We sell screens and sit-stand desks to offices, and need a desk-clamped monitor arm to offer with them. The user fits it alone and then moves the screen by hand several times a day.

1. It carries flat screens up to 27 inches and 8 kg, with the centre of gravity up to 30 mm in front of the mounting face. One and a half times that weight must leave no permanent bend.
2. It mates with VESA MIS-D 75 and 100 mm hole squares, M4 screws.
3. It grips the back edge of desk tops 15 to 70 mm thick, without drilling or marking them. Hand tightening, about 3 N m, must be enough.
4. It covers no more than 140 x 140 mm of the desk, and with the arm pointing forwards nothing stands more than 25 mm behind the desk's edge, as desks are near walls.
5. The screen's centre can be set from 200 to 360 mm above the desk. This is done rarely, so a hex key is acceptable.
6. Straight ahead, the mounting face reaches at least 460 mm from the desk's back edge, and can be pushed back to 380 mm.
7. The screen turns 90° to each side, tilts 40° up and down, and goes from landscape to portrait. It stays where it is left, yet a sideways push under 30 N at the screen swings the arm.
8. Two cables of 6 mm are led along the arm.
9. It weighs no more than 3.5 kg, for parcel post.
10. We need 100,000 a year at a factory cost of at most 16 euros, packed.
11. The maker is a steel-furniture fittings works. Its largest press gives 200 tonnes, and assembly is by hand on simple bench fixtures.

## Design

**What the screen does to the desk**

Eight kilograms is 78 N. I design for 80 N, acting 35 mm in front of the mounting face, and check at 120 N. With the mounting face about 490 mm from the upright's axis, the weight acts 523 mm out: 80 × 0.523 = 42 N m, or about 45 N m with the arm's own weight. Everything down to the desk must carry that with the arm pointing anywhere over the desk.

A free-standing foot is out. With 70 mm from its centre to its edge it would need 45 / 0.07 = 640 N of weight in all, against a 3.5 kg limit. So the desk is the ballast, and a screw clamp grips it.

For height I weigh a spring-balanced arm against a plain pole with a sliding collar. On a 250 mm arm, 80 N makes 20 N m; a spring acting 30 mm from its pivot must push 670 N, and needs a parallel linkage and a balance adjuster. Height is set rarely and the cost is capped at 16 euros, so I take the pole and hold every setting by friction.

The pole is 35 x 1.5 mm welded tube, 410 mm long. Stress is no issue: 45 N m over 1,270 mm³ is 35 MPa. Stiffness decides. Over 400 mm the tube's top leans 0.22°, which lowers the screen 2 mm; a 25 mm tube of the same wall would lower it 6 mm.

A single link would keep the screen on a circle, and item 6 asks for a range straight ahead. Two links of 200 and 178 mm between pivots give it. They are 30 x 15 x 1.5 mm tube, on edge. With the elbow at right angles the inner link is twisted by 80 N × 278 mm = 22 N m and turns 0.3° over its length. A 30 x 4 mm flat bar of about the same weight would turn 5°. Solid bar of the tube's outline would add 1 kg and break the mass limit.

**The clamp**

The base spreads 57 mm to each side of the pole's axis at the pad and further in front, so with the arm over the desk, keeping it from lifting takes at most 45 / 0.057 = 790 N. On an M10 screw, 3 N m gives about 3 / (0.2 × 0.010) = 1.5 kN.

That force acts 38 mm from the middle of the bracket's leg: 57 N m. The leg is 62 mm wide and 6 mm thick with a pressed bead, and sees about 250 MPa at the bead's crown, level with the jaw's screws. S355 takes this. Its blank, some 470 mm round, needs 470 × 6 × 400 = 1.1 MN to cut, which suits a 200-tonne press.

The jaw hangs by keyholes on two M6 screws in the leg. Clamping pushes it down onto them, so it can't unhook. Its M10 thread is tapped directly in the 6 mm plate; a weld nut would add a piece for nothing. The pressure plate stands still on a spigot while the screw turns, which spares the desk.

The base plate is pressed from 2.5 mm S355, with a 6 mm raised seat that takes the bracket's flange, so both lie level on a 1 mm EPDM pad. At 120 N, with the arm along the desk's edge, I estimate up to 250 MPa at the plate's skin beside the foot, or 70% of yield. DC01 yields at 140: it might keep a set of 0.1 mm, and in proportion even 80 N would make about 170 MPa there. Three countersunk M5 screws pass through bracket and base into the pole's foot. The worst-loaded one pulls about 1.2 kN.

**Joints that stay put**

A grub screw would dent a 1.5 mm pole, so the collar is a 4 mm strap folded round two glass-filled nylon liners and drawn shut by an M8 pinch screw. The band's back leans 5° and wedges the liners forwards, which takes out play along the arm. At 3 N m I estimate less than 30 MPa on the liners.

Each upright pivot is a folded fork, a link between nylon washers, and a hardened M8 bolt with a plain shank. The bolt screws into the lower ear and sets the drag, about 3 N m; a thin nut locks it. A bush through the link takes the bolt's pull. Play is 0.08 mm in bush and upper ear.

At the head, a ball joint would be one piece instead of several. But a 30 mm ball with a friction of 0.2 needs 4.8 / (0.2 × 0.015) = 1.6 kN merely to hold the tilt, and that one setting would govern turning as well: easing the screen into portrait would let it nod. I separate the motions. Tilt is a U bracket over a U knuckle with two fibre discs. At 6 N m the bolt pulls 3.75 kN, an eighth of which closes the assembly gaps, leaving 2 × 3.3 kN × 0.27 × 7.4 mm = 13 N m, against 80 N × 60 mm = 4.8 N m from the screen. Turning is on a shoulder rivet with two disc springs, so its drag is fixed at the factory.

The user screws a loose VESA plate to the screen and slides it down behind the edges of a carrier on the head, where one M6 screw locks it. Nobody has to hold 8 kg while starting four screws.

**Getting it made**

At 100,000 a year, progressive dies pay for the forks, band, knuckle, tilt bracket and VESA plate, all S355. They want pilot holes and rounded corners, and they must overbend: a springback of 1.6° a bend would open a fork 2 × 15 × tan 1.6° = 0.8 mm at its pivot. One fork serves elbow and wrist. Base, bracket, jaw, pressure plate and carrier are blanked and pressed, with holes made after forming. Links and pole are sawn from stock tube.

The clamp screw, pivot bolts and rivet are cold-headed. The knob is moulded over the clamp screw's hexagon. Liners are moulded in nylon, cable clips and pole cap in PP, with draft. Other screws, nuts, washers, discs, springs, bushes and the pole's stop pin are bought. Steel weldments are MIG welded in jigs, with projection-welded nuts, then powder-coated with threads and pivots masked; the carrier is zinc plated.

Assembly starts at the desk end. Base and bracket are screwed to the pole and the pad is stuck on. The clamp screw goes through the jaw and takes its plate, and the jaw is fitted to the leg with its two screws. Pole cap and clip follow. The arm is built apart: liners snap into the band, links get bushes and clips, and the inner link is bolted to the collar and the outer link to the inner. For the head, the rivet joins carrier and tilt bracket, and the bracket is bolted to the knuckle; a slave pin lines up spacer and discs. The head is bolted on, each drag is set and the thin nuts lock it. Then the arm slides onto the pole, the stop pin is pressed through the pole above it, and last comes the VESA plate.

**Against the brief**

1. Strength: missed. One weld toe on the collar band just reaches yield at 120 N, and the brief's 118 N is practically the same. The band must be 5 mm thick instead of 4, which lowers its stress by a fifth or more. The stiffer band's pinch torque and ear gap have to be worked out anew, so that the ears still meet before the screw overloads the pole. The base plate stays at 70% of yield by my estimate. Both parts are subject to test.
2. VESA squares: met, with 5 mm holes for M4 screws on 75 and 100 mm squares.
3. Desk: met; the clamp spans 9 to 80.5 mm before springing about 1 mm. Above about 55 mm, a finger must keep the oblong pressure plate parallel to the leg as it passes the jaw. Marking is to be tested on soft tops.
4. Footprint: met, 120 mm wide and 108 mm deep. Behind the edge: met, 18 mm at worst, on thick tops.
5. Height: met, 55 to 392 mm. A slack collar could be lifted off a plain pole, so a 5 x 45 mm spring pin goes across the pole's top and stands 5 mm out at each side. The screen must be held while the pinch screw is slack. Lower down, a slack collar jams rather than drops: even with the arm folded, the screen's weight acts over 200 mm from the pole's axis, and its 80 × 0.2 = 16 N m over the collar's 30 mm height press it on the pole with 530 N at top and bottom; at a friction of 0.2 these hold 210 N against about 100 N of screen and arm.
6. Reach: met, 514 mm or more. Pushed back: met, about 335 mm. The elbow stops just short of 120°.
7. Turn: met, over 119° each way. Tilt: met, 45°, though it is limited once the head is turned past 100°. Portrait: met, all round. Staying put: met for tilt, 13 N m against 4.8; not shown for the upright pivots, whose nylon washers creep and wear. How much of their 3 N m lasts through years of daily moves has to be worked out and tested before release. Side push: to be tested; I estimate 10 N at the shoulder. Tilting is stiff, about 75 N at a 27-inch screen's edge from friction alone and more against its weight; its bolt can be eased. Pivot play adds up to an estimated 3.4 mm at the screen.
8. Cables: met; the link hooks are 14.5 mm wide inside.
9. Mass: met, 3.0 kg.
10. Cost: not costed, so the limit of 16 euros stays open; pieces, labour and packing have to be priced before release. Friction instead of a balancing spring, the tapped jaw and the shared fork serve it; the S355 base and the pole's stop pin add to it, as the thicker band will.
11. Works: met for cutting the bracket, 1.1 MN against the press's 2 MN. Forming forces and the bench fixtures are still to be worked out.

A pinch screw tightened to 8 N m leaves a set of about 0.5 mm in each ear of the 4 mm band, and the slack collar then drags a little. The 5 mm band's ear gap must be chosen to prevent this too.

The model that follows still has the 4 mm band, and can't be released until that is changed.

design.py (build123d, millimetres) builds the pieces and their assembly, and ends with product, the parts list, where each made piece names the folder of its shop programs. Its other words: bodies: what moves as one, the first standing still; joins: how the copies of a body hold; joints: a tree, each at 0 in the pose drawn; after: joints that move first; holds_by: the pair that keeps a setting, or hand, or load; stops: copies that meet at the end of a range; couples: gears, screws, belts and cables; order: each copy with the way it comes from, and how far; show: about six seconds of the product at work; stands: false if it is held, hung or bolted down; mounted: what a wall, door or bench holds; carries: the load of its use; yearly: how many are made in a year; spec: the ratings, loads, sizes and flows of such a product.

FILE: design.py
"""Desk-clamp monitor arm: a pole, two links and a tilting, turning VESA head for screens to 8 kg."""
from math import asin, atan2, cos, degrees, hypot, radians, sin, tan

from build123d import *


# Outlines are lists of corners (x, y, radius), mostly of one half.
M4, M5, M6, M8, M10 = 4, 5, 6, 8, 10
PITCH = {M4: 0.7, M5: 0.8, M6: 1, M8: 1.25, M10: 1.5}
CLEAR = {M5: 5.5, M6: 6.6, M8: 9}
SHEET, SHEET_R = 2.5, 2  # thickness and inner radius of the light pressings
STRAP, STRAP_R = 4, 3.2
PLATE, PLATE_R = 6, 5
TILT_HOLE, PILOT_HOLE = 8.3, 6  # pilot holes also vent the welded tubes
DRAFT = 1

# Base
DESK_Z = 148
BASE_OUTLINE = [(41, 31, 20), (25, 60, 3), (-73, 56, 54)]
SEAT_OUTLINE = [(70, 56, 20), (-59, 48, 46)]
FORM_SLOPE, FORM_R = 40, 5  # the walls of the base's seat and of the pressure plate's dish
PAD_OUTLINE = [(30, 44, 5), (23.5, 58, 2), (-71, 54, 52)]
PAD_T, PAD_HOLE = 1, 36  # the hole lets a key reach the pole's screws

# Clamp, for desks of 12 to 80 mm. It shuts to 9; 3 N m on the knob give 1.5 kN, and spring it open by 1
CLAMP_W, CLAMP_CORNER = 62, 5
LEG_X, LEG_L = 35, 95
FLANGE_L, COUNTERSINK = 40, 11.2  # the bracket's flange under the base
BEAD_W, BEAD_DEPTH, BEAD_R, BEAD_TOP = 8, 2.5, 1.5, 14
BEAD_L = 66  # it ends behind the jaw
JAW_Z, JAW_NOSE, JAW_H, JAW_CORNER = 54, 17, 37, 10
JAW_SCREW_Z, JAW_SCREW_YS = 28, (-19, 19)
KEYHOLE_L, KEYHOLE_D = 19, 11.5
GUSSET_H, GUSSET_R = 5, 6
SCREW_L = 95
HEX_AF, HEX_H, NECK_D, NECK_L = 13, 7, 9, 3  # the clamp screw's head in the knob
SPIGOT_D, SPIGOT_L, SPIGOT_HOLE, SPIGOT_BORE_L = 7, 3.5, 7.4, 12
PRESSURE_L, PRESSURE_W, PRESSURE_T, PRESSURE_RIM, PRESSURE_DEPTH = 92, 46, 3, 9, 4.5
KNOB_LOBE = [(18, 9.5, 6), (36, 8, 6)]
KNOB_H, KNOB_DOME_R, KNOB_TAPER, KNOB_WALL = 16, 130, 10, 2.5
HUB_D, HUB_END_D, HUB_L = 19, 13.5, 4

# Pole
POLE_D, POLE_L, FOOT_T, CAP_T = 35, 410, 5, 2
POLE_WALL, FOOT_PCD = 1.5, 22
CAP_DEPTH, CAP_WALL, CAP_PLAY, CAP_RIBS, CAP_RIB_W, CAP_CRUSH = 10, 1.6, 1.2, 8, 1, 0.3
STOP_SEAT, STOP_D, STOP_BORE, STOP_L, STOP_DOWN = 5, 5.05, 3, 45, 15  # the spring pin that keeps the collar on, below the cap's skirt

# Links and forks
ARM_Z, SHOULDER_L, INNER_L, OUTER_L = 461, 45, 200, 178
LINK_H, LINK_W, LINK_R, LINK_END = 30, 15, 3, 12
LINK_WALL, BUSH_SEAT, BUSH_D = 1.5, 10, 10.05
PIVOT_BORE, PIVOT_PLAY, PIVOT_MOUTH = 8.1, 0.08, 9  # of the bushes and of the forks' reamed upper ears
BOLT_L, BOLT_HEAD, BOLT_HEAD_H, BOLT_KEY, BOLT_SOCKET = 45, 14, 5, 5, 3
SHANK_L, THREAD_FROM, BLANK_D, BOLT_POINT = 33.5, 35, 7.2, 0.8  # the pivot bolt's plain shank and its rolled thread
FORK_W, FORK_REACH = 22, 15
COLLAR_FORK_W, COLLAR_FORK_NOSE, COLLAR_FORK_FLANK = 38, 12, 60
FORK_PLAY = 0.3  # lets link and washers in; drawn open, though the pivot bolt bends the ears shut
NYLON_T, WASHER_T, RETAINER_T = 1, 1.6, 0.8

# Collar
BAND_H, BAND_INSIDE, BAND_BACK = 30, 38, 21.5
BACK_LEAN = 5  # the band's back bears on the liners up to the ears, and wedges them forward: the pinch leaves no play along the arm
EAR_END, EAR_CORNER, PINCH_X = 44, 9, 33.5
EAR_GAP = 2  # the ears spring back from 4 N m; at about 7 N m their tips meet, steel on steel, and spare band and pole
PEG_X, PEG_HOLE, PEG_D, PEG_BORE = -3, 9, 8.4, 4
PEG_L, PEG_LEAD, LINER_GAP = 3.2, 0.8, 2.5  # the pegs are longer than the gap, so the liners stay in the band off the pole
LINER_WALL, LINER_RIB, LINER_GROOVES = 2, 3, 4
LINER_BORE = POLE_D + 0.05  # the halves part to clear the pole's paint
SIDE_OPEN, BACK_OPEN = 1, 0.5  # degrees by which the band springs open when slack: over 0.4 of room for paint and sliding
WELD_NUT_H = {M6: 5, M8: 6.5}

# Head
KNUCKLE_L, KNUCKLE_W, KNUCKLE_H = 40, 33, 30
KNUCKLE_NOSE, KNUCKLE_FLANK, TILT = 11, 31, 45  # the flanks' corners stop the tilt
BRACKET_H, BRACKET_TAIL, CHEEK_CORNER = 32, 19, 3
BRACKET_REACH, SPACER_D, DISC_D, SWIVEL_DISC_D, DISC_T = 13, 13, 20, 24, 2
BRACKET_PLAY, SPACER_PLAY = 0.4, 0.2  # let discs and spacer in; drawn open, though an eighth of the tilt bolt's pull springs the cheeks shut
CARRIER_W, CARRIER_H, CARRIER_SHOULDER, CARRIER_NECK = 42, 60, 24, 33
DISH_D, DISH_DEPTH = 32, 3
RIVET_D, RIVET_TAIL, RIVET_HOLE, RIVET_HEAD, RIVET_SET, RIVET_HEAD_H = 10, 8, 8.1, 17, 12, 2.5
SPRING_D, SWIVEL_HOLE, SPRING_T, SPRING_H = 23, 10.2, 1.25, 1.5  # two disc springs, each 1.9 high when free, press with 2 kN
VESA_SQUARES, VESA_HOLE = (75, 100), 5  # VESA MIS-D 75 and 100, for M4 screws
VESA_T, VESA_R, VESA_EDGE = SHEET, SHEET_R, 40.5
LOBE_R, LOBE_ANGLE, WAIST_R = 7.5, 28, 62
TAB_W, TAB_L, TAB_ROOT, TAB_CORNER, LOCK_BACK = 24, 19, 37, 4, 12
SLOT_X, SLOT_L, SLOT_R, SLIT_W, SLIT_END = 13, 46, 1.2, 3, 29
LIP_TIP, LIP_ROOT, LIP_SLOPE, LIP_PLAY = 18, 25.5, 60, 0.5

# Cable clips
CLIP_WALL, CLIP_L, HOOK_DROP, HOOK_GAP = 1.6, 22, 19, 3.5
INNER_CLIP_X, OUTER_CLIP_X = 97, 82
RING_Z, RING_H, RING_WALL, MOUTH, MOUTH_R = 276, 30, 2, 20, 25
LOOP_X, LOOP_R, LOOP_OPEN = 30, 14, 52
CLIP_SLIT, CLIP_GRIP, RING_GRIP = 2, 0.25, 0.7  # moulded this much closer a side than what they grip

# Places
BASE_Z = DESK_Z + PAD_T
FOOT_Z = BASE_Z + PLATE + SHEET
POLE_TOP = FOOT_Z + FOOT_T + POLE_L
STOP_Z = POLE_TOP - STOP_DOWN
FOOT_HOLES = [(FOOT_PCD / 2 * cos(radians(a)), FOOT_PCD / 2 * sin(radians(a))) for a in (60, 180, 300)]
LEG_HOLES = [(y, JAW_Z + JAW_SCREW_Z - BASE_Z) for y in JAW_SCREW_YS]
KEYHOLES = [(y, JAW_SCREW_Z + (M6 - KEYHOLE_L) / 2) for y in JAW_SCREW_YS]
SPIGOT_Z = KNOB_WALL + SCREW_L
FORK_GAP = LINK_H + 2 * NYLON_T + FORK_PLAY
SHANK_D = PIVOT_BORE - PIVOT_PLAY
BAND_FRONT = FORK_REACH + STRAP - SHOULDER_L
SHOULDER_X = -SHOULDER_L
ELBOW_X = SHOULDER_X - INNER_L
WRIST_X = ELBOW_X - OUTER_L
TILT_X = WRIST_X - KNUCKLE_L
WEB_X = TILT_X - BRACKET_REACH
CARRIER_X = WEB_X - SHEET - DISC_T - DISH_DEPTH - SHEET
VESA_X = CARRIER_X - VESA_T
PIVOTS = [SHOULDER_X, ELBOW_X, WRIST_X]
BRACKET_GAP = KNUCKLE_W + 2 * DISC_T + BRACKET_PLAY
SPACER_L = KNUCKLE_W - 2 * SHEET - SPACER_PLAY
CHEEK_Y, EAR_Y = BRACKET_GAP / 2 + SHEET, EAR_GAP / 2 + STRAP
RIVET_SHOULDER = 2 * SPRING_H + SHEET + DISC_T

# Outlines and centre lines that the tools follow too
BAND_SIDE, BAND_EAR = (BAND_INSIDE + STRAP) / 2, (EAR_GAP + STRAP) / 2
BACK_SLOPE = tan(radians(BACK_LEAN))
BAND_LINE = [(EAR_END, BAND_EAR), (BAND_BACK, BAND_EAR), (BAND_BACK - (BAND_SIDE - BAND_EAR) * BACK_SLOPE, BAND_SIDE),
             (BAND_FRONT + STRAP / 2, BAND_SIDE)]
LOBE_SLOPE = tan(radians(LOBE_ANGLE))
LOBE_TIP = max(VESA_SQUARES) / 2 + LOBE_R * cos(radians(45)) / sin(radians(45 - LOBE_ANGLE))
LOBE_FOOT = LOBE_TIP - (LOBE_TIP - VESA_EDGE) / LOBE_SLOPE
VESA_OUTLINE = [(LOBE_FOOT, -VESA_EDGE, 6), (LOBE_TIP, -LOBE_TIP, LOBE_R), (LOBE_TIP * (1 - LOBE_SLOPE), 0, WAIST_R),
                (LOBE_TIP, LOBE_TIP, LOBE_R), (LOBE_FOOT, VESA_EDGE, 2)]
TAB_RELIEF = [(LOBE_FOOT, TAB_ROOT, 1.5), (TAB_W / 2, TAB_ROOT, 1.2)]
LIP_STEP = VESA_T + SHEET + LIP_PLAY
LIP_LINE = [(SLIT_END - SLIT_W / 2, VESA_T / 2), (LIP_ROOT, VESA_T / 2),
            (LIP_ROOT - LIP_STEP / tan(radians(LIP_SLOPE)), VESA_T / 2 + LIP_STEP), (LIP_TIP, VESA_T / 2 + LIP_STEP)]
CARRIER_OUTLINE = [(CARRIER_W / 2, -CARRIER_H / 2, 4), (CARRIER_W / 2, CARRIER_SHOULDER, 4), (TAB_W / 2, CARRIER_NECK, 4)]
BUTTON = [(0.24, 1, 0), (0.4, 0.75, 0.5), (0.5, 0.15, 0)]  # a button head's dome, in parts of its diameter and height
BOLT_OUTLINE = [(0, -BOLT_HEAD_H, 0), *[(x * BOLT_HEAD, -z * BOLT_HEAD_H, r * BOLT_HEAD) for x, z, r in BUTTON], (BOLT_HEAD / 2, 0, 0.3),
                (SHANK_D / 2, 0, 0.4), (SHANK_D / 2, SHANK_L, 0), (BLANK_D / 2, SHANK_L + M8 - BLANK_D, 0)]
BOLT_TIP = [(M8 / 2 - BOLT_POINT, BOLT_L, 0), (0, BOLT_L, 0)]
RIVET_OUTLINE = [(0, -RIVET_HEAD_H, 0), (RIVET_HEAD / 2, -RIVET_HEAD_H, 1), (RIVET_HEAD / 2, 0, 0.3), (RIVET_D / 2, 0, 0.2),
                 (RIVET_D / 2, RIVET_SHOULDER, 0), (RIVET_TAIL / 2, RIVET_SHOULDER, 0)]

UP = (Align.CENTER, Align.CENTER, Align.MIN)
DOWN = (Align.CENTER, Align.CENTER, Align.MAX)
LEFT = (Align.MAX, Align.CENTER)


def about_x(half):
    """The corners of one half, then their mirror images."""
    return half + [(x, -y, *r) for x, y, *r in reversed(half)]


def about_y(half):
    return half + [(-x, y, *r) for x, y, *r in reversed(half)]


def outline(corners):
    with BuildSketch() as face:
        with BuildLine():
            FilletPolyline([c[:2] for c in corners], radius=[c[2] for c in corners], close=True)
        make_face()
    return face.sketch


def bent(centre_line, t, r):
    """The section of a sheet t thick, bent to the inner radius r."""
    with BuildSketch() as section:
        with BuildLine():
            FilletPolyline(centre_line, radius=r + t / 2)
        trace(line_width=t)
    return section.sketch


def embossed(panel, foot, rise, slope, t, r):
    """A panel t thick on z = 0, raised within the outline foot; r is the inner radius of both bends."""
    def hill(z, grow, top_r, foot_r):
        with BuildPart() as solid:
            with BuildSketch(Plane.XY.offset(z)):
                offset(foot, grow)
            extrude(amount=rise, taper=90 - slope)
            with Locations((0, 0, z)):
                Cylinder(panel.bounding_box().diagonal, 2 * t, align=DOWN)
            ground, top = solid.faces().filter_by(Plane.XY).sort_by(Axis.Z)[1:]
            fillet(top.edges(), top_r)
            fillet(ground.inner_wires()[0].edges(), foot_r)
        return solid.part

    with BuildPart() as sheet:
        extrude(panel, rise + t, dir=(0, 0, 1))
        add(hill(t, t * tan(radians(slope / 2)), r + t, r), mode=Mode.INTERSECT)
        add(hill(0, 0, r, r + t), mode=Mode.SUBTRACT)
    return sheet.part


def ring(outside, bore, length):
    with BuildPart() as tube:
        Cylinder(outside / 2, length, align=UP)
        Hole(bore / 2)
    return tube.part


def revolved(corners):
    with BuildPart() as solid:
        with BuildSketch(Plane.XZ):
            add(outline(corners))
        revolve()
    return solid.part


def form_base_plate(panel):
    """The raised seat takes the bracket's flange, and is open at the back."""
    return embossed(panel, outline(about_x(SEAT_OUTLINE)), PLATE, FORM_SLOPE, SHEET, FORM_R)


def make_base_plate():
    with BuildPart() as base:
        add(form_base_plate(outline(about_x(BASE_OUTLINE))))
        with Locations(FOOT_HOLES):
            Hole(CLEAR[M5] / 2)
    return base.part


def make_desk_pad():
    with BuildPart() as pad:
        with BuildSketch():
            add(outline(about_x(PAD_OUTLINE)))
        extrude(amount=PAD_T)
        Hole(PAD_HOLE / 2)
    return pad.part


def form_clamp_bracket():
    back = LEG_X + PLATE / 2
    leg = Plane((LEG_X, 0, -BEAD_TOP - BEAD_L / 2), x_dir=(0, 0, 1), z_dir=(1, 0, 0))
    panel, bead = Rectangle(BEAD_L + 3 * PLATE, BEAD_W + 3 * PLATE), SlotOverall(BEAD_L, BEAD_W)
    with BuildPart() as bracket:
        with BuildSketch(Plane.XZ):
            add(bent([(-FLANGE_L, PLATE / 2), (back, PLATE / 2), (back, -LEG_L)], PLATE, PLATE_R))
        extrude(amount=CLAMP_W / 2, both=True)
        extrude(leg * panel, PLATE, mode=Mode.SUBTRACT)
        add(leg * embossed(panel, bead, BEAD_DEPTH, 45, PLATE, BEAD_R))
    return bracket.part


def make_clamp_bracket():
    form = form_clamp_bracket()
    with BuildPart() as bracket:
        add(form)
        fillet(bracket.edges().filter_by(Axis.Z).group_by(Axis.X)[0], CLAMP_CORNER)
        fillet(bracket.edges().filter_by(Axis.X).group_by(Axis.Z)[0], CLAMP_CORNER)
        with Locations(Rot(X=180)), Locations(FOOT_HOLES):
            CounterSinkHole(CLEAR[M5] / 2, COUNTERSINK / 2, counter_sink_angle=90)
        with Locations(Plane.YZ), Locations(LEG_HOLES):
            Hole(M6 / 2)
    return bracket.part


def form_jaw():
    def inside(depth):
        """The room within the angle and round the gusset, grown by depth into the steel."""
        x, z = LEG_X - PLATE + depth, PLATE - depth
        ridge = GUSSET_H - GUSSET_R + (GUSSET_R - depth) / cos(radians(45))
        with BuildPart() as room:
            with BuildSketch(Plane.XZ):
                add(outline([(-JAW_NOSE, z, 0), (x, z, PLATE_R + depth), (x, JAW_H, 0), (-JAW_NOSE, JAW_H, 0)]))
            extrude(amount=CLAMP_W / 2, both=True)
            with BuildSketch(Plane((LEG_X - PLATE, 0, PLATE), x_dir=(0, 1, 0), z_dir=(1, 0, 1))):
                add(outline([(0, ridge, GUSSET_R - depth), *about_y([(-JAW_H, ridge - JAW_H, 0)])]))
            extrude(amount=JAW_H, both=True, mode=Mode.SUBTRACT)
        return room.part

    return inside(PLATE) - inside(0)


def make_jaw():
    """The clamp screw's thread is tapped in the plate: its four turns bear over 20 kN."""
    with BuildPart() as jaw:
        add(form_jaw())
        fillet(jaw.edges().filter_by(Axis.Z).group_by(Axis.X)[0], CLAMP_CORNER)
        fillet(jaw.edges().filter_by(Axis.X).group_by(Axis.Z)[-1], JAW_CORNER)
        with BuildSketch(Plane.YZ), Locations(KEYHOLES):
            SlotOverall(KEYHOLE_L, CLEAR[M6], rotation=90)
            Circle(KEYHOLE_D / 2)
        extrude(amount=LEG_X, mode=Mode.SUBTRACT)
        Hole(M10 / 2)
    return jaw.part


def make_clamp_screw():
    with BuildPart() as screw:
        with BuildSketch():
            RegularPolygon(HEX_AF / 2, 6, major_radius=False)
        extrude(amount=HEX_H)
        Cylinder(NECK_D / 2, HEX_H + NECK_L, align=UP)
        with Locations((0, 0, SCREW_L)):
            Cylinder(M10 / 2, SCREW_L - HEX_H - NECK_L, align=DOWN)
            Cylinder(SPIGOT_D / 2, SPIGOT_L, align=UP)
        with Locations((0, 0, SCREW_L + SPIGOT_L)):
            Hole(M4 / 2, SPIGOT_BORE_L)
    return screw.part


SCREW_IN_KNOB = Location((0, 0, KNOB_H - KNOB_WALL), (180, 0, 0))


def make_knob():
    """Three hollow lobes, their rim on z = 0 and their dome above it."""
    def lobes(inset):
        corners = [Vector(x, y, r).rotate(Axis.Z, a) for a in (60, 180, 300) for x, y, r in reversed(about_x(KNOB_LOBE))]
        with BuildPart() as body:
            with BuildSketch():
                offset(outline([tuple(c) for c in corners]), -inset)
            extrude(amount=KNOB_H, taper=KNOB_TAPER)
            with Locations((0, 0, KNOB_H - KNOB_DOME_R)):
                Sphere(KNOB_DOME_R - inset, rotation=(0, 90, 0), mode=Mode.INTERSECT)
        return body.part

    root = KNOB_H - KNOB_WALL / 2
    with BuildPart() as knob:
        add(lobes(0))
        add(lobes(KNOB_WALL), mode=Mode.SUBTRACT)
        add(revolved([(0, root, 0), (HUB_D / 2 + root * tan(radians(DRAFT)), root, 0), (HUB_D / 2, 0, 0), (HUB_END_D / 2, -HUB_L, 1), (0, -HUB_L, 0)]))
        fillet(knob.faces().filter_by(GeomType.SPHERE).edges(), 1)
        add(SCREW_IN_KNOB * make_clamp_screw(), mode=Mode.SUBTRACT)
    return knob.part


def form_pressure_plate(panel):
    dish = SlotOverall(PRESSURE_L - 2 * PRESSURE_RIM, PRESSURE_W - 2 * PRESSURE_RIM, rotation=90)
    return embossed(panel, dish, PRESSURE_DEPTH, FORM_SLOPE, PRESSURE_T, FORM_R)


def make_pressure_plate():
    """For desks over 55 mm, a finger keeps it parallel to the leg while it passes the jaw's upright."""
    form = form_pressure_plate(SlotOverall(PRESSURE_L, PRESSURE_W, rotation=90))
    with BuildPart() as plate:
        add(form)
        Hole(SPIGOT_HOLE / 2)
    return plate.part


def make_pole():
    with BuildPart() as pole:
        add(ring(POLE_D, POLE_D - 2 * POLE_WALL, POLE_L))
        with Locations(Plane.XZ), Locations((0, POLE_L - STOP_DOWN)):
            Hole(STOP_SEAT / 2)
    return pole.part


def make_pole_foot():
    with BuildPart() as foot:
        add(ring(POLE_D, PILOT_HOLE, FOOT_T))
        with Locations(FOOT_HOLES):
            Hole(M5 / 2)
    return foot.part


def make_pole_cap():
    """Tapered ribs crush in the tube's bore; the skirt clears its weld seam."""
    bore = POLE_D / 2 - POLE_WALL
    skirt, lean = bore - CAP_PLAY, CAP_DEPTH * tan(radians(DRAFT))
    with BuildPart() as rib:
        for z, tip, width in ((0, bore + CAP_CRUSH, CAP_RIB_W), (1 - CAP_DEPTH, bore - CAP_CRUSH, CAP_RIB_W - lean)):
            with BuildSketch(Plane.XY.offset(z)), Locations((tip, 0)):
                SlotOverall(tip - skirt + CAP_WALL / 2, width, align=LEFT)
        loft()
    with BuildPart() as cap:
        add(revolved([(0, CAP_T, 0), (0, 0, 0), (skirt - CAP_WALL, 0, 0.5), (skirt - CAP_WALL + lean, -CAP_DEPTH, 0),
                      (skirt - lean, -CAP_DEPTH, 0.6), (skirt, 0, 0.5), (POLE_D / 2, 0, 0), (POLE_D / 2, CAP_T, 1.5)]))
        with PolarLocations(0, CAP_RIBS, 20):
            add(rib)
    return cap.part


def make_collar_band():
    with BuildPart() as band:
        extrude(bent(about_x(BAND_LINE), STRAP, STRAP_R), BAND_H / 2, both=True)
        fillet(band.edges().filter_by(Axis.Y).group_by(Axis.X)[-1], EAR_CORNER)
        for x, d in ((PEG_X, PEG_HOLE), (PINCH_X, CLEAR[M8])):
            with Locations(Plane.XZ), Locations((x, 0)):
                Hole(d / 2)
        with Locations(Plane.YZ.offset(BAND_FRONT)):
            Hole(PILOT_HOLE / 2, 2 * STRAP)
    return band.part

def make_collar_liner():
    """A ribbed half shell about y that fills the band. Its peg, along z, carries the band.
    Its back is a whole wall, so pinch and arm together press it with less than 30 MPa."""
    side, split_z, front = BAND_INSIDE / 2, LINER_GAP / 2, BAND_FRONT + STRAP
    back = BAND_BACK + BAND_EAR * BACK_SLOPE - STRAP / 2 / cos(radians(BACK_LEAN))
    step, taper = (BAND_H - LINER_RIB) / LINER_GROOVES, tan(radians(3 * DRAFT))
    peg, bore, cone = PEG_D / 2, PEG_BORE / 2, PEG_L * taper
    with BuildPart() as groove:
        with BuildSketch(Plane.YZ):
            Trapezoid(step - LINER_RIB, POLE_D, 90 + DRAFT, align=(Align.CENTER, Align.MIN))
        extrude(amount=POLE_D, both=True)
        split(bisect_by=Plane((back - side * BACK_SLOPE - LINER_WALL, 0, side), z_dir=(-1, 0, taper)))
        Cylinder(POLE_D / 2 + LINER_WALL, BAND_H, rotation=(90, 0, 0), mode=Mode.SUBTRACT)
        fillet(groove.faces().filter_by(GeomType.CYLINDER).edges().sort_by(Axis.Z)[1:], 0.8)
    with BuildPart() as liner:
        with BuildSketch(Plane.XZ):
            add(outline([(front, split_z, 0), (back - split_z * BACK_SLOPE, split_z, 0),
                         (back - side * BACK_SLOPE, side, STRAP), (front, side, STRAP)]))
            Circle(LINER_BORE / 2, mode=Mode.SUBTRACT)
        extrude(amount=BAND_H / 2, both=True)
        with BuildSketch(Plane.YZ):
            Trapezoid(BAND_H, side, 90 - DRAFT, align=(Align.CENTER, Align.MIN))
        extrude(amount=POLE_D, both=True, mode=Mode.INTERSECT)
        with GridLocations(0, step, 1, LINER_GROOVES):
            add(groove, mode=Mode.SUBTRACT)
        with Locations((PEG_X, 0, side)):
            add(revolved([(bore - cone, -1, 0), (peg, -1, 0), (peg - cone, PEG_L, PEG_LEAD), (bore, PEG_L, 0)]))
    return liner.part

def u_piece(t, r, gap, reach, half, holes):
    """A U of sheet, its pivot along z and its web at x = reach; holes are those of lower cheek, web and upper cheek."""
    nose, width = half[-1][0], half[0][1]
    lower, web, upper = holes
    with BuildPart() as u:
        with BuildSketch(Plane.XZ):
            add(bent(about_x([(nose, (gap + t) / 2), (reach + t / 2, (gap + t) / 2)]), t, r))
        extrude(amount=width, both=True)
        extrude(outline(about_x([(reach + t, width, 0), *half])), gap, both=True, mode=Mode.INTERSECT)
        Cylinder(lower / 2, gap, align=DOWN, mode=Mode.SUBTRACT)
        Cylinder(upper / 2, gap, align=UP, mode=Mode.SUBTRACT)
        with Locations(Plane.YZ):
            Hole(web / 2)
    return u.part


def tapered_cheek(width, nose_r, flank):
    a = radians(flank)
    return [((width / 2 * sin(a) - nose_r) / cos(a), width / 2, CHEEK_CORNER), (-nose_r, nose_r * tan(a / 2), nose_r)]


LINK_FORK = dict(t=STRAP, r=STRAP_R, gap=FORK_GAP, reach=FORK_REACH, holes=(M8, PILOT_HOLE, PIVOT_BORE),
                 half=[(-FORK_W / 2, FORK_W / 2, FORK_W / 2)])
COLLAR_FORK = dict(LINK_FORK, half=tapered_cheek(COLLAR_FORK_W, COLLAR_FORK_NOSE, COLLAR_FORK_FLANK))
KNUCKLE = dict(t=SHEET, r=SHEET_R, gap=KNUCKLE_W - 2 * SHEET, reach=KNUCKLE_L - FORK_REACH - STRAP - SHEET,
               holes=(TILT_HOLE, PILOT_HOLE, TILT_HOLE), half=tapered_cheek(KNUCKLE_H, KNUCKLE_NOSE, KNUCKLE_FLANK))
TILT_BRACKET = dict(t=SHEET, r=SHEET_R, gap=BRACKET_GAP, reach=BRACKET_REACH, holes=(TILT_HOLE, SWIVEL_HOLE, TILT_HOLE),
                    half=[(-BRACKET_TAIL, BRACKET_H / 2, CHEEK_CORNER)])
INNER_LINK = dict(length=LINK_END + INNER_L - FORK_REACH - STRAP, pivots=[0])
OUTER_LINK = dict(length=OUTER_L + 2 * LINK_END, pivots=[0, -OUTER_L])


def fork(sizes):
    """The upper ear's countersink leads the bolt in, and clears the radius under its head."""
    u = u_piece(**sizes)
    with BuildPart() as piece:
        add(u)
        with Locations((0, 0, FORK_GAP / 2 + STRAP)):
            CounterSinkHole(PIVOT_BORE / 2, PIVOT_MOUTH / 2, STRAP, 90)
    return piece.part


def make_collar_fork():
    return fork(COLLAR_FORK)


def make_link_fork():
    return fork(LINK_FORK)


def make_pivot_bolt():
    """Its plain, greased shank is the journal in bush and upper ear; only the lower ear and the jam nut sit on thread."""
    with BuildPart() as bolt:
        add(revolved([*BOLT_OUTLINE, (BLANK_D / 2, THREAD_FROM, 0), (M8 / 2, THREAD_FROM, 0), (M8 / 2, BOLT_L - BOLT_POINT, 0), *BOLT_TIP]))
        with BuildSketch(Plane.XY.offset(-BOLT_HEAD_H)):
            RegularPolygon(BOLT_KEY / 2, 6, major_radius=False)
        extrude(amount=BOLT_SOCKET, mode=Mode.SUBTRACT)
    return bolt.part


def make_knuckle():
    return u_piece(**KNUCKLE)


def make_tilt_bracket():
    return u_piece(**TILT_BRACKET)


def link(length, pivots):
    with BuildPart() as tube:
        with BuildSketch(Plane.YZ.offset(LINK_END)):
            RectangleRounded(LINK_W, LINK_H, LINK_R)
            offset(amount=-LINK_WALL, mode=Mode.SUBTRACT)
        extrude(amount=-length)
        with Locations([(x, 0) for x in pivots]):
            Hole(BUSH_SEAT / 2)
    return tube.part


def make_inner_link():
    return link(**INNER_LINK)


def make_outer_link():
    return link(**OUTER_LINK)


def make_tilt_spacer():
    return ring(SPACER_D, CLEAR[M8], SPACER_L)


def make_rivet():
    """The shoulder sets the disc springs' preload; the tail is set in the carrier's dish."""
    floor = RIVET_SHOULDER + SHEET
    top = floor + RIVET_HEAD_H
    return revolved([*RIVET_OUTLINE, (RIVET_TAIL / 2, floor, 0), (RIVET_SET / 2, floor, 0), (RIVET_SET / 2, top, 1.5), (0, top, 0)])


def form_carrier():
    top = VESA_EDGE - SHEET / 2
    panel, dish = Rectangle(CARRIER_W, CARRIER_H), Circle(DISH_D / 2)
    with BuildPart() as carrier:
        add(embossed(panel, dish, DISH_DEPTH, 45, SHEET, SHEET_R))
        with BuildSketch(Plane.YZ):
            add(bent([(CARRIER_H / 2, SHEET / 2), (top, SHEET / 2), (top, TAB_L - VESA_T)], SHEET, SHEET_R))
        extrude(amount=CARRIER_W / 2, both=True)
    return carrier.part


def make_carrier():
    form = form_carrier()
    with BuildPart() as carrier:
        add(form)
        extrude(outline(about_y([*CARRIER_OUTLINE, (TAB_W / 2, VESA_EDGE, 0)])), TAB_L, both=True, mode=Mode.INTERSECT)
        fillet(carrier.edges().filter_by(Axis.Y).group_by(Axis.Z)[-1], TAB_CORNER)
        Hole(RIVET_HOLE / 2)
        with Locations(Plane.XZ.offset(-VESA_EDGE)), Locations((0, LOCK_BACK - VESA_T)):
            Hole(CLEAR[M6] / 2, 2 * SHEET)
    return carrier.part


def lip_slot(lip_x, corner_r):
    """The slot, and the two slits that free the lip as far as lip_x."""
    lip = SLOT_L / 2 - SLIT_W
    return about_x([(SLOT_X, SLOT_L / 2, SLOT_R), (SLIT_END, SLOT_L / 2, SLOT_R), (SLIT_END, lip, SLOT_R), (lip_x, lip, corner_r)])


def make_vesa_plate():
    top = VESA_EDGE + VESA_T / 2
    with BuildPart() as plate:
        with BuildSketch():
            add(outline(about_y([*VESA_OUTLINE, *TAB_RELIEF, (TAB_W / 2, VESA_EDGE - VESA_R, 0)])))
            for square in VESA_SQUARES:
                with GridLocations(square, square, 2, 2):
                    Circle(VESA_HOLE / 2, mode=Mode.SUBTRACT)
            with PolarLocations(0, 2):
                add(outline(lip_slot(LIP_LINE[0][0], 0)), mode=Mode.SUBTRACT)
        extrude(amount=VESA_T)
        with BuildSketch(Plane.XZ):  # the lips, joggled to pass behind the carrier
            add(bent(LIP_LINE, VESA_T, VESA_R))
            mirror(about=Plane.YZ)
        extrude(amount=SLOT_L / 2 - SLIT_W, both=True)
        fillet(plate.edges(Select.LAST).filter_by(Axis.Z).group_by(Axis.Z)[-1], SLOT_R)
        with BuildSketch(Plane.YZ):  # the tab, which lies on the carrier's flange
            add(bent([(TAB_ROOT, VESA_T / 2), (top, VESA_T / 2), (top, TAB_L)], VESA_T, VESA_R))
        extrude(amount=TAB_W / 2, both=True)
        fillet(plate.edges().filter_by(Axis.Y).group_by(Axis.Z)[-1], TAB_CORNER)
        with Locations(Plane.XZ), Locations((0, LOCK_BACK)):
            Hole(CLEAR[M6] / 2)
    return plate.part


def make_link_clip():
    """A slit sleeve that springs onto the link, with a cable hook below."""
    x, y = (LINK_W + CLIP_WALL) / 2 - CLIP_GRIP, (LINK_H + CLIP_WALL) / 2
    hook_y = x + CLIP_WALL / 2 - LINK_H / 2 - HOOK_DROP
    with BuildPart() as clip:
        with BuildSketch():
            with BuildLine():
                Line((x, 0), (x, hook_y))
                CenterArc((0, hook_y), x, 0, -180)
                Line((-x, hook_y), (-x, -y - CLIP_WALL / 2 - HOOK_GAP))
            trace(line_width=CLIP_WALL)
            add(bent([(x, 0), (x, y), (-x, y), (-x, -y), (LINK_R - x, -y)], CLIP_WALL, 1))
            with Locations((x, -y)):
                Rectangle(2 * x - LINK_R - CLIP_SLIT, CLIP_WALL, align=LEFT)
        extrude(amount=CLIP_L / 2, taper=DRAFT)
        mirror(about=Plane.XY)
    return clip.part


def make_pole_clip():
    """An open ring that springs onto the pole, each jaw with about 3 N, and a cable loop behind it."""
    bore = POLE_D / 2 - RING_GRIP
    with BuildPart() as clip:
        with BuildSketch() as section:
            with BuildLine():
                CenterArc((LOOP_X, 0), LOOP_R - CLIP_WALL / 2, 180, LOOP_OPEN - 360)
            trace(line_width=CLIP_WALL)
            with Locations((RING_GRIP / 2, 0)):  # the jaws spring further than the back
                Circle(bore + RING_WALL)
                Circle(bore, mode=Mode.SUBTRACT)
            fillet(section.vertices().sort_by(Axis.Y)[-2:], 1)
            Rectangle(POLE_D, MOUTH - CLIP_WALL, align=LEFT, mode=Mode.SUBTRACT)
        extrude(amount=RING_H / 2, taper=DRAFT)
        mirror(about=Plane.XY)
        with BuildSketch(Plane.YZ):  # both jaws end in an arc
            Rectangle(POLE_D, RING_H)
            with GridLocations(MOUTH + 2 * MOUTH_R, 0, 2, 1):
                Circle(MOUTH_R, mode=Mode.SUBTRACT)
        extrude(amount=-POLE_D, mode=Mode.SUBTRACT)
    return clip.part


def socket_screw(d, length, head, key):
    """A bought screw; head lists the corners of its section from the top down."""
    top = head[0][1]
    with BuildPart() as screw:
        add(revolved([(0, top, 0), *head, (d / 2, 0.6 - length, 0), (d / 2 - 0.6, -length, 0), (0, -length, 0)]))
        with BuildSketch(Plane.XY.offset(top)):
            RegularPolygon(key / 2, 6, major_radius=False)
        extrude(amount=-key / 2, mode=Mode.SUBTRACT)
    return screw.part


def button_screw(d, length):
    across, high, key = {M4: (7.6, 2.2, 2.5), M6: (10.5, 3.3, 4), M8: (14, 4.4, 5)}[d]
    dome = [(x * across, z * high, r * across) for x, z, r in BUTTON]
    return socket_screw(d, length, [*dome, (across / 2, 0, 0), (d / 2, 0, 0)], key)


def nut(across_flats, high, collar=0):
    with BuildPart() as body:
        with BuildSketch():
            RegularPolygon(across_flats / 2, 6, major_radius=False, rotation=30)
        extrude(amount=high)
        Cylinder(across_flats / 2 - 0.5, high + collar, align=UP)
        Hole(M8 / 2)
    return body.part


def weld_nut(d, across_flats):
    with BuildPart() as body:
        Box(across_flats, across_flats, WELD_NUT_H[d], align=UP)
        chamfer(body.edges().filter_by(Axis.Z), 1)
        Hole(d / 2)
    return body.part


if __name__ == "__main__":
    link_fork, liner, link_clip = make_link_fork(), make_collar_liner(), make_link_clip()
    nylon, disc, bush = ring(16, 8.4, NYLON_T), ring(DISC_D, 8.4, DISC_T), ring(BUSH_D, PIVOT_BORE, LINK_H)
    rim, eye = SPRING_D / 2, SWIVEL_HOLE / 2
    spring = revolved([(eye, 0, 0), (rim, SPRING_H - SPRING_T, 0), (rim, SPRING_H, 0), (eye, SPRING_T, 0)])
    pivot_bolt, jaw_screw = make_pivot_bolt(), button_screw(M6, 12)
    jam_nut = nut(13, 4)  # all three pivots are locked alike, so one stands under the collar too
    pole_screw = socket_screw(M5, 14, [(COUNTERSINK / 2, 0, 0), (M5 / 2, (M5 - COUNTERSINK) / 2, 0)], 3)
    pinch_screw = socket_screw(M8, 20, [(6.5, 8, 0.8), (6.5, 0, 0), (M8 / 2, 0, 0)], 6)
    near, far, back, ahead = Rot(X=90), Rot(X=-90), Plane.YZ.location, Rot(Y=-90)  # where a piece's own z points
    assembly = Compound(children=[
        Location((0, 0, BASE_Z)) * make_base_plate(),  # Base plate-1
        Location((0, 0, DESK_Z)) * make_desk_pad(),  # Desk pad-1
        Location((0, 0, BASE_Z)) * make_clamp_bracket(),  # Clamp bracket-1
        *[Location((x, y, BASE_Z), (180, 0, 0)) * pole_screw for x, y in FOOT_HOLES],  # Pole screw
        Location((0, 0, FOOT_Z)) * make_pole_foot(),  # Pole foot-1
        Location((0, 0, FOOT_Z + FOOT_T)) * make_pole(),  # Pole-1
        Location((0, 0, POLE_TOP)) * make_pole_cap(),  # Pole cap-1
        Location((0, STOP_L / 2, STOP_Z)) * near * ring(STOP_D, STOP_BORE, STOP_L),  # Stop pin-1
        Location((0, 0, RING_Z)) * make_pole_clip(),  # Pole clip-1
        Location((0, 0, JAW_Z)) * make_jaw(),  # Jaw-1
        *[Location((LEG_X - PLATE, y, JAW_Z + JAW_SCREW_Z)) * ahead * jaw_screw for y in JAW_SCREW_YS],  # Jaw screw
        Location((0, 0, KNOB_WALL)) * make_clamp_screw(),  # Clamp screw-1
        Location((0, 0, KNOB_H), (180, 0, 0)) * make_knob(),  # Knob-1
        Location((0, 0, SPIGOT_Z + PRESSURE_T + PRESSURE_DEPTH), (180, 0, 0)) * make_pressure_plate(),  # Pressure plate-1
        Location((0, 0, SPIGOT_Z + SPIGOT_L)) * ring(9, 4.3, RETAINER_T),  # Retaining washer-1
        Location((0, 0, SPIGOT_Z + SPIGOT_L + RETAINER_T)) * button_screw(M4, 8),  # Retaining screw-1
        Location((0, 0, ARM_Z)) * make_collar_band(),  # Collar band-1
        *[Location((0, 0, ARM_Z)) * side * liner for side in (near, far)],  # Collar liner
        Location((PINCH_X, EAR_Y, ARM_Z)) * far * weld_nut(M8, 14),  # Weld nut-1
        Location((PINCH_X, -EAR_Y, ARM_Z)) * near * pinch_screw,  # Pinch screw-1
        Location((SHOULDER_X, 0, ARM_Z)) * make_collar_fork(),  # Collar fork-1
        Location((SHOULDER_X, 0, ARM_Z)) * make_inner_link(),  # Inner link-1
        Location((ELBOW_X, 0, ARM_Z)) * link_fork,  # Link fork-1
        Location((ELBOW_X, 0, ARM_Z)) * make_outer_link(),  # Outer link-1
        Location((WRIST_X, 0, ARM_Z), (0, 0, 180)) * link_fork,  # Link fork-2
        *[Location((x, 0, ARM_Z)) * back * link_clip for x in (SHOULDER_X - INNER_CLIP_X, ELBOW_X - OUTER_CLIP_X)],  # Link clip
        *[Location((x, 0, ARM_Z - LINK_H / 2)) * bush for x in PIVOTS],  # Pivot bush
        *[Location((x, 0, ARM_Z + z)) * nylon for x in PIVOTS for z in (-LINK_H / 2 - NYLON_T, LINK_H / 2)],  # Friction washer
        *[Location((x, 0, ARM_Z + FORK_GAP / 2 + STRAP), (180, 0, 0)) * pivot_bolt for x in PIVOTS],  # Pivot bolt
        *[Location((x, 0, ARM_Z - FORK_GAP / 2 - STRAP), (180, 0, 0)) * jam_nut for x in PIVOTS],  # Jam nut
        Location((TILT_X, 0, ARM_Z)) * near * make_knuckle(),  # Knuckle-1
        Location((TILT_X, SPACER_L / 2, ARM_Z)) * near * make_tilt_spacer(),  # Tilt spacer-1
        *[Location((TILT_X, 0, ARM_Z)) * side * Pos(Z=KNUCKLE_W / 2) * disc for side in (near, far)],  # Friction disc
        Location((TILT_X, 0, ARM_Z), (0, 0, 180)) * near * make_tilt_bracket(),  # Tilt bracket-1
        Location((TILT_X, -CHEEK_Y, ARM_Z)) * near * button_screw(M8, 55),  # Tilt bolt-1
        Location((TILT_X, CHEEK_Y, ARM_Z)) * far * ring(16, 8.4, WASHER_T),  # Washer-1
        Location((TILT_X, CHEEK_Y + WASHER_T, ARM_Z)) * far * nut(13, 6.8, 2.4),  # Lock nut-1
        Location((WEB_X - SHEET, 0, ARM_Z)) * ahead * ring(SWIVEL_DISC_D, 10.5, DISC_T),  # Swivel disc-1
        Location((WEB_X, 0, ARM_Z)) * back * spring,  # Disc spring-1
        Location((WEB_X + 2 * SPRING_H, 0, ARM_Z)) * ahead * spring,  # Disc spring-2
        Location((WEB_X + 2 * SPRING_H, 0, ARM_Z)) * ahead * make_rivet(),  # Rivet-1
        Location((CARRIER_X, 0, ARM_Z)) * back * make_carrier(),  # Carrier-1
        Location((VESA_X + LOCK_BACK, 0, ARM_Z + VESA_EDGE - SHEET), (180, 0, 0)) * weld_nut(M6, 10),  # Carrier nut-1
        Location((VESA_X, 0, ARM_Z)) * back * make_vesa_plate(),  # VESA plate-1
        Location((VESA_X + LOCK_BACK, 0, ARM_Z + VESA_EDGE + VESA_T)) * button_screw(M6, 10),  # Lock screw-1
    ])


def made(name, material, finish="black paint", **words):
    return {name: {"folder": name.lower().replace(" ", "_"), "material": material, "finish": finish, **words}}


def thread(d, start, end, male=False):
    return [{"male": male, "d": d, "pitch": PITCH[d], "from": [0, 0, start], "to": [0, 0, end]}]


def copies(name, *numbers):
    return [f"{name}-{n}" for n in numbers]


def hinge(name, on, moves, x, axis, limit, holds_by):
    return {"name": name, "type": "hinge", "on": on, "moves": moves, "at": [x, 0, ARM_Z], "axis": axis, "range": [-limit, limit], "holds_by": holds_by}


def swing(width):
    """How far a link turns each way until its side meets the edge of its fork's web."""
    return 180 - degrees(atan2(width / 2, FORK_REACH) + asin(LINK_W / 2 / hypot(width / 2, FORK_REACH)))


def put(way, *names, travel=120):
    return {"put": list(names), "from": way, "travel": travel}


S235, S355, C10C = "mild steel S235", "structural steel S355", "cold-heading steel C10C"

BOLT_STEEL = "bolt steel 23MnB4"
BEHIND, AHEAD, FAR, NEAR, ABOVE, BELOW = (1, 0, 0), (-1, 0, 0), (0, 1, 0), (0, -1, 0), (0, 0, 1), (0, 0, -1)
CLAMP_OPEN, CLAMP_SHUT, LEAD = JAW_Z + PLATE - SPIGOT_Z, JAW_Z - KNOB_H - HUB_L, PITCH[M10] / 360
CLIP_DOWN, CLIP_UP = FOOT_Z + RING_H / 2 - RING_Z, ARM_Z - (BAND_H + RING_H) / 2 - RING_Z
LOWEST, HIGHEST = FOOT_Z + RING_H + BAND_H / 2 - ARM_Z, STOP_Z - (STOP_D + BAND_H) / 2 - ARM_Z
LIMITS = [("shoulder", swing(COLLAR_FORK_W), ["Inner link-1", "Collar fork-1"]), ("elbow", swing(FORK_W), ["Outer link-1", "Link fork-1"]),
          ("wrist", swing(FORK_W), ["Outer link-1", "Link fork-2"]), ("tilt", TILT, ["Tilt bracket-1", "Knuckle-1"])]
SCREEN_N, SCREEN_X = 80, TILT_X - 60  # the screen's weight, and where it acts

product = {
    "name": "Desk-clamp monitor arm",
    "yearly": 100000,
    "pieces": {
        **made("Base plate", S355),
        **made("Desk pad", "rubber EPDM", "black rubber"),
        **made("Clamp bracket", S355),
        **made("Jaw", S355, threads=thread(M10, 0, PLATE)),
        **made("Clamp screw", C10C, "blackened steel", threads=thread(M10, HEX_H + NECK_L, SCREW_L, male=True)),  # black zinc
        **made("Knob", "PA6-GF30", "black plastic"),
        **made("Pressure plate", S355),
        **made("Pole", S235),
        **made("Pole foot", S355),
        **made("Pole cap", "PP", "black plastic"),
        **made("Pole clip", "PP", "black plastic", flexible=True),
        **made("Collar band", S355),
        **made("Collar liner", "PA6-GF30", "black plastic"),
        **made("Collar fork", S355),
        **made("Inner link", S235),
        **made("Outer link", S235),
        **made("Link fork", S355),
        # The pivot bolt is set to 3 N m of drag, then locked by its jam nut
        **made("Pivot bolt", BOLT_STEEL, "blackened steel", threads=thread(M8, THREAD_FROM, BOLT_L, male=True)),
        **made("Link clip", "PP", "black plastic", flexible=True),
        **made("Knuckle", S355),
        **made("Tilt spacer", S235, "blackened steel"),  # black zinc
        **made("Tilt bracket", S355),
        **made("Rivet", C10C, "zinc steel", set=True),
        **made("Carrier", S355, "zinc steel"),
        **made("VESA plate", S355),
        "Pole screw": {"bought": "ISO10642 M5x14"},  # with a locking patch
        "Jaw screw": {"bought": "ISO7380 M6x12", "finish": "zinc steel"},
        "Lock screw": {"bought": "ISO7380 M6x10", "finish": "zinc steel"},
        "Retaining screw": {"bought": "ISO7380 M4x8"},  # with a locking patch

        "Retaining washer": {"bought": "ISO7089 M4"},
        "Pinch screw": {"bought": "ISO4762 M8x20"},  # 3 N m hold the arm
        "Weld nut": {"bought": "weld nut DIN 928 M8", "material": "steel", "finish": "black paint", "threads": thread(M8, 0, WELD_NUT_H[M8])},
        "Carrier nut": {"bought": "weld nut DIN 928 M6", "material": "steel", "finish": "zinc steel", "threads": thread(M6, 0, WELD_NUT_H[M6])},
        "Jam nut": {"bought": "ISO4035 M8", "finish": "blackened steel"},
        # The bush is slit and springs against its seat; it is drawn closed
        "Pivot bush": {"bought": "tension bush DIN 1498 8 x 10 x 30, hardened", "material": "spring steel", "finish": "blackened steel"},
        "Stop pin": {"bought": "spring pin ISO 8752 5 x 45", "material": "spring steel", "finish": "blackened steel"},  # slit and drawn closed too
        "Friction washer": {"bought": "nylon washer 8.4 x 16 x 1", "material": "PA6", "finish": "white plastic"},
        "Washer": {"bought": "ISO7089 M8"},
        "Tilt bolt": {"bought": "ISO7380 M8x55"},  # at 6 N m the discs hold 13 N m, over twice the screen's moment
        "Lock nut": {"bought": "ISO7040 M8"},
        "Friction disc": {"bought": "fibre washer 8.4 x 20 x 2", "material": "phenolic laminate", "finish": "black plastic"},
        "Swivel disc": {"bought": "fibre washer 10.5 x 24 x 2", "material": "phenolic laminate", "finish": "black plastic"},
        "Disc spring": {"bought": "disc spring 23 x 10.2 x 1.25", "material": "spring steel", "finish": "blackened steel"},
    },
    "bodies": {  # washers, discs, springs and spacer may turn with either side of their joint
        "frame": ["Base plate-1"],
        "pressure plate": ["Pressure plate-1"],
        "pole clip": ["Pole clip-1"],
        "spindle": ["Clamp screw-1", "Knob-1", "Retaining screw-1", "Retaining washer-1"],
        "collar": ["Collar band-1", *copies("Collar liner", 1, 2), "Collar fork-1", "Weld nut-1", "Pinch screw-1", "Pivot bolt-1",
                   "Jam nut-1", *copies("Friction washer", 1, 2)],
        "inner link": ["Inner link-1", "Link fork-1", "Link clip-1", "Pivot bush-1", "Pivot bolt-2", "Jam nut-2", *copies("Friction washer", 3, 4)],
        "outer link": ["Outer link-1", "Link clip-2", *copies("Pivot bush", 2, 3)],
        "knuckle": ["Knuckle-1", "Link fork-2", "Pivot bolt-3", "Jam nut-3", *copies("Friction washer", 5, 6), "Tilt spacer-1"],
        "bracket": ["Tilt bracket-1", "Tilt bolt-1", "Lock nut-1", "Washer-1", *copies("Friction disc", 1, 2), "Swivel disc-1",
                    *copies("Disc spring", 1, 2)],
        # With its lock screw out, the VESA plate lifts off the carrier; they count as one body
        "plate": ["VESA plate-1", "Carrier-1", "Carrier nut-1", "Rivet-1", "Lock screw-1"],
    },
    "joins": [
        ["Pole-1", "Pole foot-1", "weld"], ["Collar fork-1", "Collar band-1", "weld"],  # MIG; the beads are left undrawn
        ["Link fork-1", "Inner link-1", "weld"], ["Link fork-2", "Knuckle-1", "weld"],  # MIG, all round; the beads are left undrawn
        ["Weld nut-1", "Collar band-1", "weld"], ["Carrier nut-1", "Carrier-1", "weld"],  # projection welds; a copper shim backs the band's ear
        ["Desk pad-1", "Base plate-1", "glue"], ["Desk pad-1", "Clamp bracket-1", "glue"], ["Pole cap-1", "Pole-1", "press"],
        ["Stop pin-1", "Pole-1", "press"],
        ["Knob-1", "Clamp screw-1", "overmould"], ["Rivet-1", "Carrier-1", "stake"],
        ["Pivot bush-1", "Inner link-1", "press"], ["Pivot bush-2", "Outer link-1", "press"], ["Pivot bush-3", "Outer link-1", "press"],
        ["Link clip-1", "Inner link-1", "clamp"], ["Link clip-2", "Outer link-1", "clamp"],
        ["Collar liner-1", "Collar band-1", "snap"], ["Collar liner-2", "Collar band-1", "snap"],  # by their pegs, with the band spread
    ],
    "joints": [
        {"name": "clamp", "type": "slide", "on": "frame", "moves": "pressure plate", "at": [0, 0, SPIGOT_Z], "axis": ABOVE,
         "range": [CLAMP_OPEN, CLAMP_SHUT]},  # off the desk, the plate also turns freely on its spigot
        {"name": "knob", "type": "hinge", "on": "pressure plate", "moves": "spindle", "at": [0, 0, SPIGOT_Z], "axis": ABOVE,
         "range": [CLAMP_OPEN / LEAD, CLAMP_SHUT / LEAD]},
        {"name": "clip", "type": "slide", "on": "frame", "moves": "pole clip", "at": [0, 0, RING_Z], "axis": ABOVE,
         "range": [CLIP_DOWN, CLIP_UP], "holds_by": ["Pole clip-1", "Pole-1"]},  # it also turns on the pole
        # The collar moves only while its pinch screw is slack; the screw's own turn is left out
        {"name": "height", "type": "turn-slide", "on": "frame", "moves": "collar", "at": [0, 0, ARM_Z], "axis": ABOVE,
         "range": {"slide": [LOWEST, HIGHEST]}, "after": {"clip": CLIP_DOWN}, "holds_by": ["Collar liner-1", "Pole-1"]},
        hinge("shoulder", "collar", "inner link", SHOULDER_X, ABOVE, swing(COLLAR_FORK_W), ["Friction washer-1", "Inner link-1"]),
        hinge("elbow", "inner link", "outer link", ELBOW_X, ABOVE, swing(FORK_W), ["Friction washer-3", "Outer link-1"]),
        hinge("wrist", "outer link", "knuckle", WRIST_X, ABOVE, swing(FORK_W), ["Friction washer-5", "Outer link-1"]),  # past 100 degrees, tilt is limited
        hinge("tilt", "knuckle", "bracket", TILT_X, FAR, TILT, ["Friction disc-1", "Knuckle-1"]),
        {"name": "rotate", "type": "hinge", "on": "bracket", "moves": "plate", "at": [WEB_X, 0, ARM_Z], "axis": BEHIND,
         "holds_by": ["Swivel disc-1", "Carrier-1"]},
    ],
    "couples": [{"follows": "clamp", "drive": "knob", "ratio": LEAD, "between": ["Jaw-1", "Clamp screw-1"]}],
    "stops": [
        {"joint": "clamp", "at": CLAMP_OPEN, "between": ["Pressure plate-1", "Jaw-1"]},
        {"joint": "clamp", "at": CLAMP_SHUT, "between": ["Knob-1", "Jaw-1"]},
        {"joint": "clip", "at": CLIP_DOWN, "between": ["Pole clip-1", "Base plate-1"]},
        {"joint": "clip", "at": CLIP_UP, "between": ["Pole clip-1", "Collar band-1"]},
        {"joint": "height.slide", "at": LOWEST, "between": ["Collar band-1", "Pole clip-1"]},
        {"joint": "height.slide", "at": HIGHEST, "between": ["Collar band-1", "Stop pin-1"]},
        *[{"joint": joint, "at": side * limit, "between": pair} for joint, limit, pair in LIMITS for side in (-1, 1)],
    ],
    "order": [
        {"put": ["Pole foot-1"]}, put(ABOVE, "Pole-1"), put(BELOW, "Base plate-1"), put(BELOW, "Clamp bracket-1"),
        put(BELOW, *copies("Pole screw", 1, 2, 3)), put(BELOW, "Desk pad-1"),
        {"group": "clamp", "steps": [
            {"put": ["Clamp screw-1"]}, put(BELOW, "Knob-1"),  # the knob is moulded on, not pushed on
            put(ABOVE, "Jaw-1"), put(ABOVE, "Pressure plate-1"), put(ABOVE, "Retaining washer-1"), put(ABOVE, "Retaining screw-1")]},
        put(AHEAD, "@clamp"), put(AHEAD, *copies("Jaw screw", 1, 2)), put(ABOVE, "Pole cap-1"), put(ABOVE, "Pole clip-1", travel=POLE_L),
        {"group": "arm", "steps": [
            {"put": ["Collar band-1"]}, put(FAR, "Weld nut-1"), put(AHEAD, "Collar fork-1"),
            *[{"put": [f"Collar liner-{n}"], "path": [[0, side * LINER_GAP, 0], [0, 0, 2 * BAND_H]]} for n, side in ((1, 1), (2, -1))],
            put(NEAR, "Pinch screw-1"),
            {"group": "inner", "steps": [
                {"put": ["Inner link-1"]}, put(AHEAD, "Link fork-1"), put(ABOVE, "Pivot bush-1"), put(BEHIND, "Link clip-1", travel=INNER_L)]},
            put(AHEAD, "@inner"), put(NEAR, *copies("Friction washer", 1, 2)), put(ABOVE, "Pivot bolt-1"),
            {"group": "outer", "steps": [{"put": ["Outer link-1"]}, put(ABOVE, *copies("Pivot bush", 2, 3)), put(BEHIND, "Link clip-2")]},
            put(AHEAD, "@outer"), put(NEAR, *copies("Friction washer", 3, 4)), put(ABOVE, "Pivot bolt-2"),
            {"group": "head", "steps": [  # a slave pin keeps spacer and discs in line until the tilt bolt pushes it out
                {"put": ["Knuckle-1"]}, put(BEHIND, "Link fork-2"), put(ABOVE, "Tilt spacer-1"), put(NEAR, "Friction disc-1"), put(FAR, "Friction disc-2"),
                {"group": "swivel", "steps": [
                    {"put": ["Carrier-1"]}, put(BEHIND, "Carrier nut-1"),
                    *[put(BEHIND, name) for name in ("Swivel disc-1", "Tilt bracket-1", "Disc spring-1", "Disc spring-2", "Rivet-1")]]},
                put(AHEAD, "@swivel"), put(NEAR, "Tilt bolt-1"), put(FAR, "Washer-1"), put(FAR, "Lock nut-1")]},
            put(AHEAD, "@head"), put(NEAR, *copies("Friction washer", 5, 6)), put(ABOVE, "Pivot bolt-3"), put(BELOW, *copies("Jam nut", 1, 2, 3))]},
        put(ABOVE, "@arm", travel=HIGHEST + 2 * BAND_H), put(NEAR, "Stop pin-1"), put(ABOVE, "VESA plate-1"), put(ABOVE, "Lock screw-1"),
    ],
    "show": [
        {"move": {"knob": 2160}, "seconds": 1.5},
        {"move": {"height.slide": -100}, "seconds": 1},
        {"move": {"shoulder": -60, "elbow": 115, "wrist": -25}, "seconds": 1.5},
        {"move": {"tilt": 35, "rotate": 90}, "seconds": 1},
        {"move": {"height.slide": 0, "shoulder": 0, "elbow": 0, "wrist": 0, "tilt": -15, "rotate": 0}, "seconds": 1.5},
    ],
    "carries": [{"on": ["VESA plate-1"], "newtons": SCREEN_N}],
    "stands": False,
    "mounted": ["Desk pad-1"],  # the desk is gripped between this pad and the pressure plate
    "spec": {
        "grams": 3000,
        "mates": [["VESA plate-1", "VESA 75"], ["VESA plate-1", "VESA 100"]],
        "loads": [{"on": "VESA plate-1", "newtons": SCREEN_N, "way": BELOW, "at": [SCREEN_X, 0, ARM_Z]},
                  {"on": "Pressure plate-1", "newtons": 1500, "way": BELOW}],
        "work": [{"drive": "knob", "by": "hand", "out": "clamp", "travel": 70, "newtons": 1200}],
    },
}
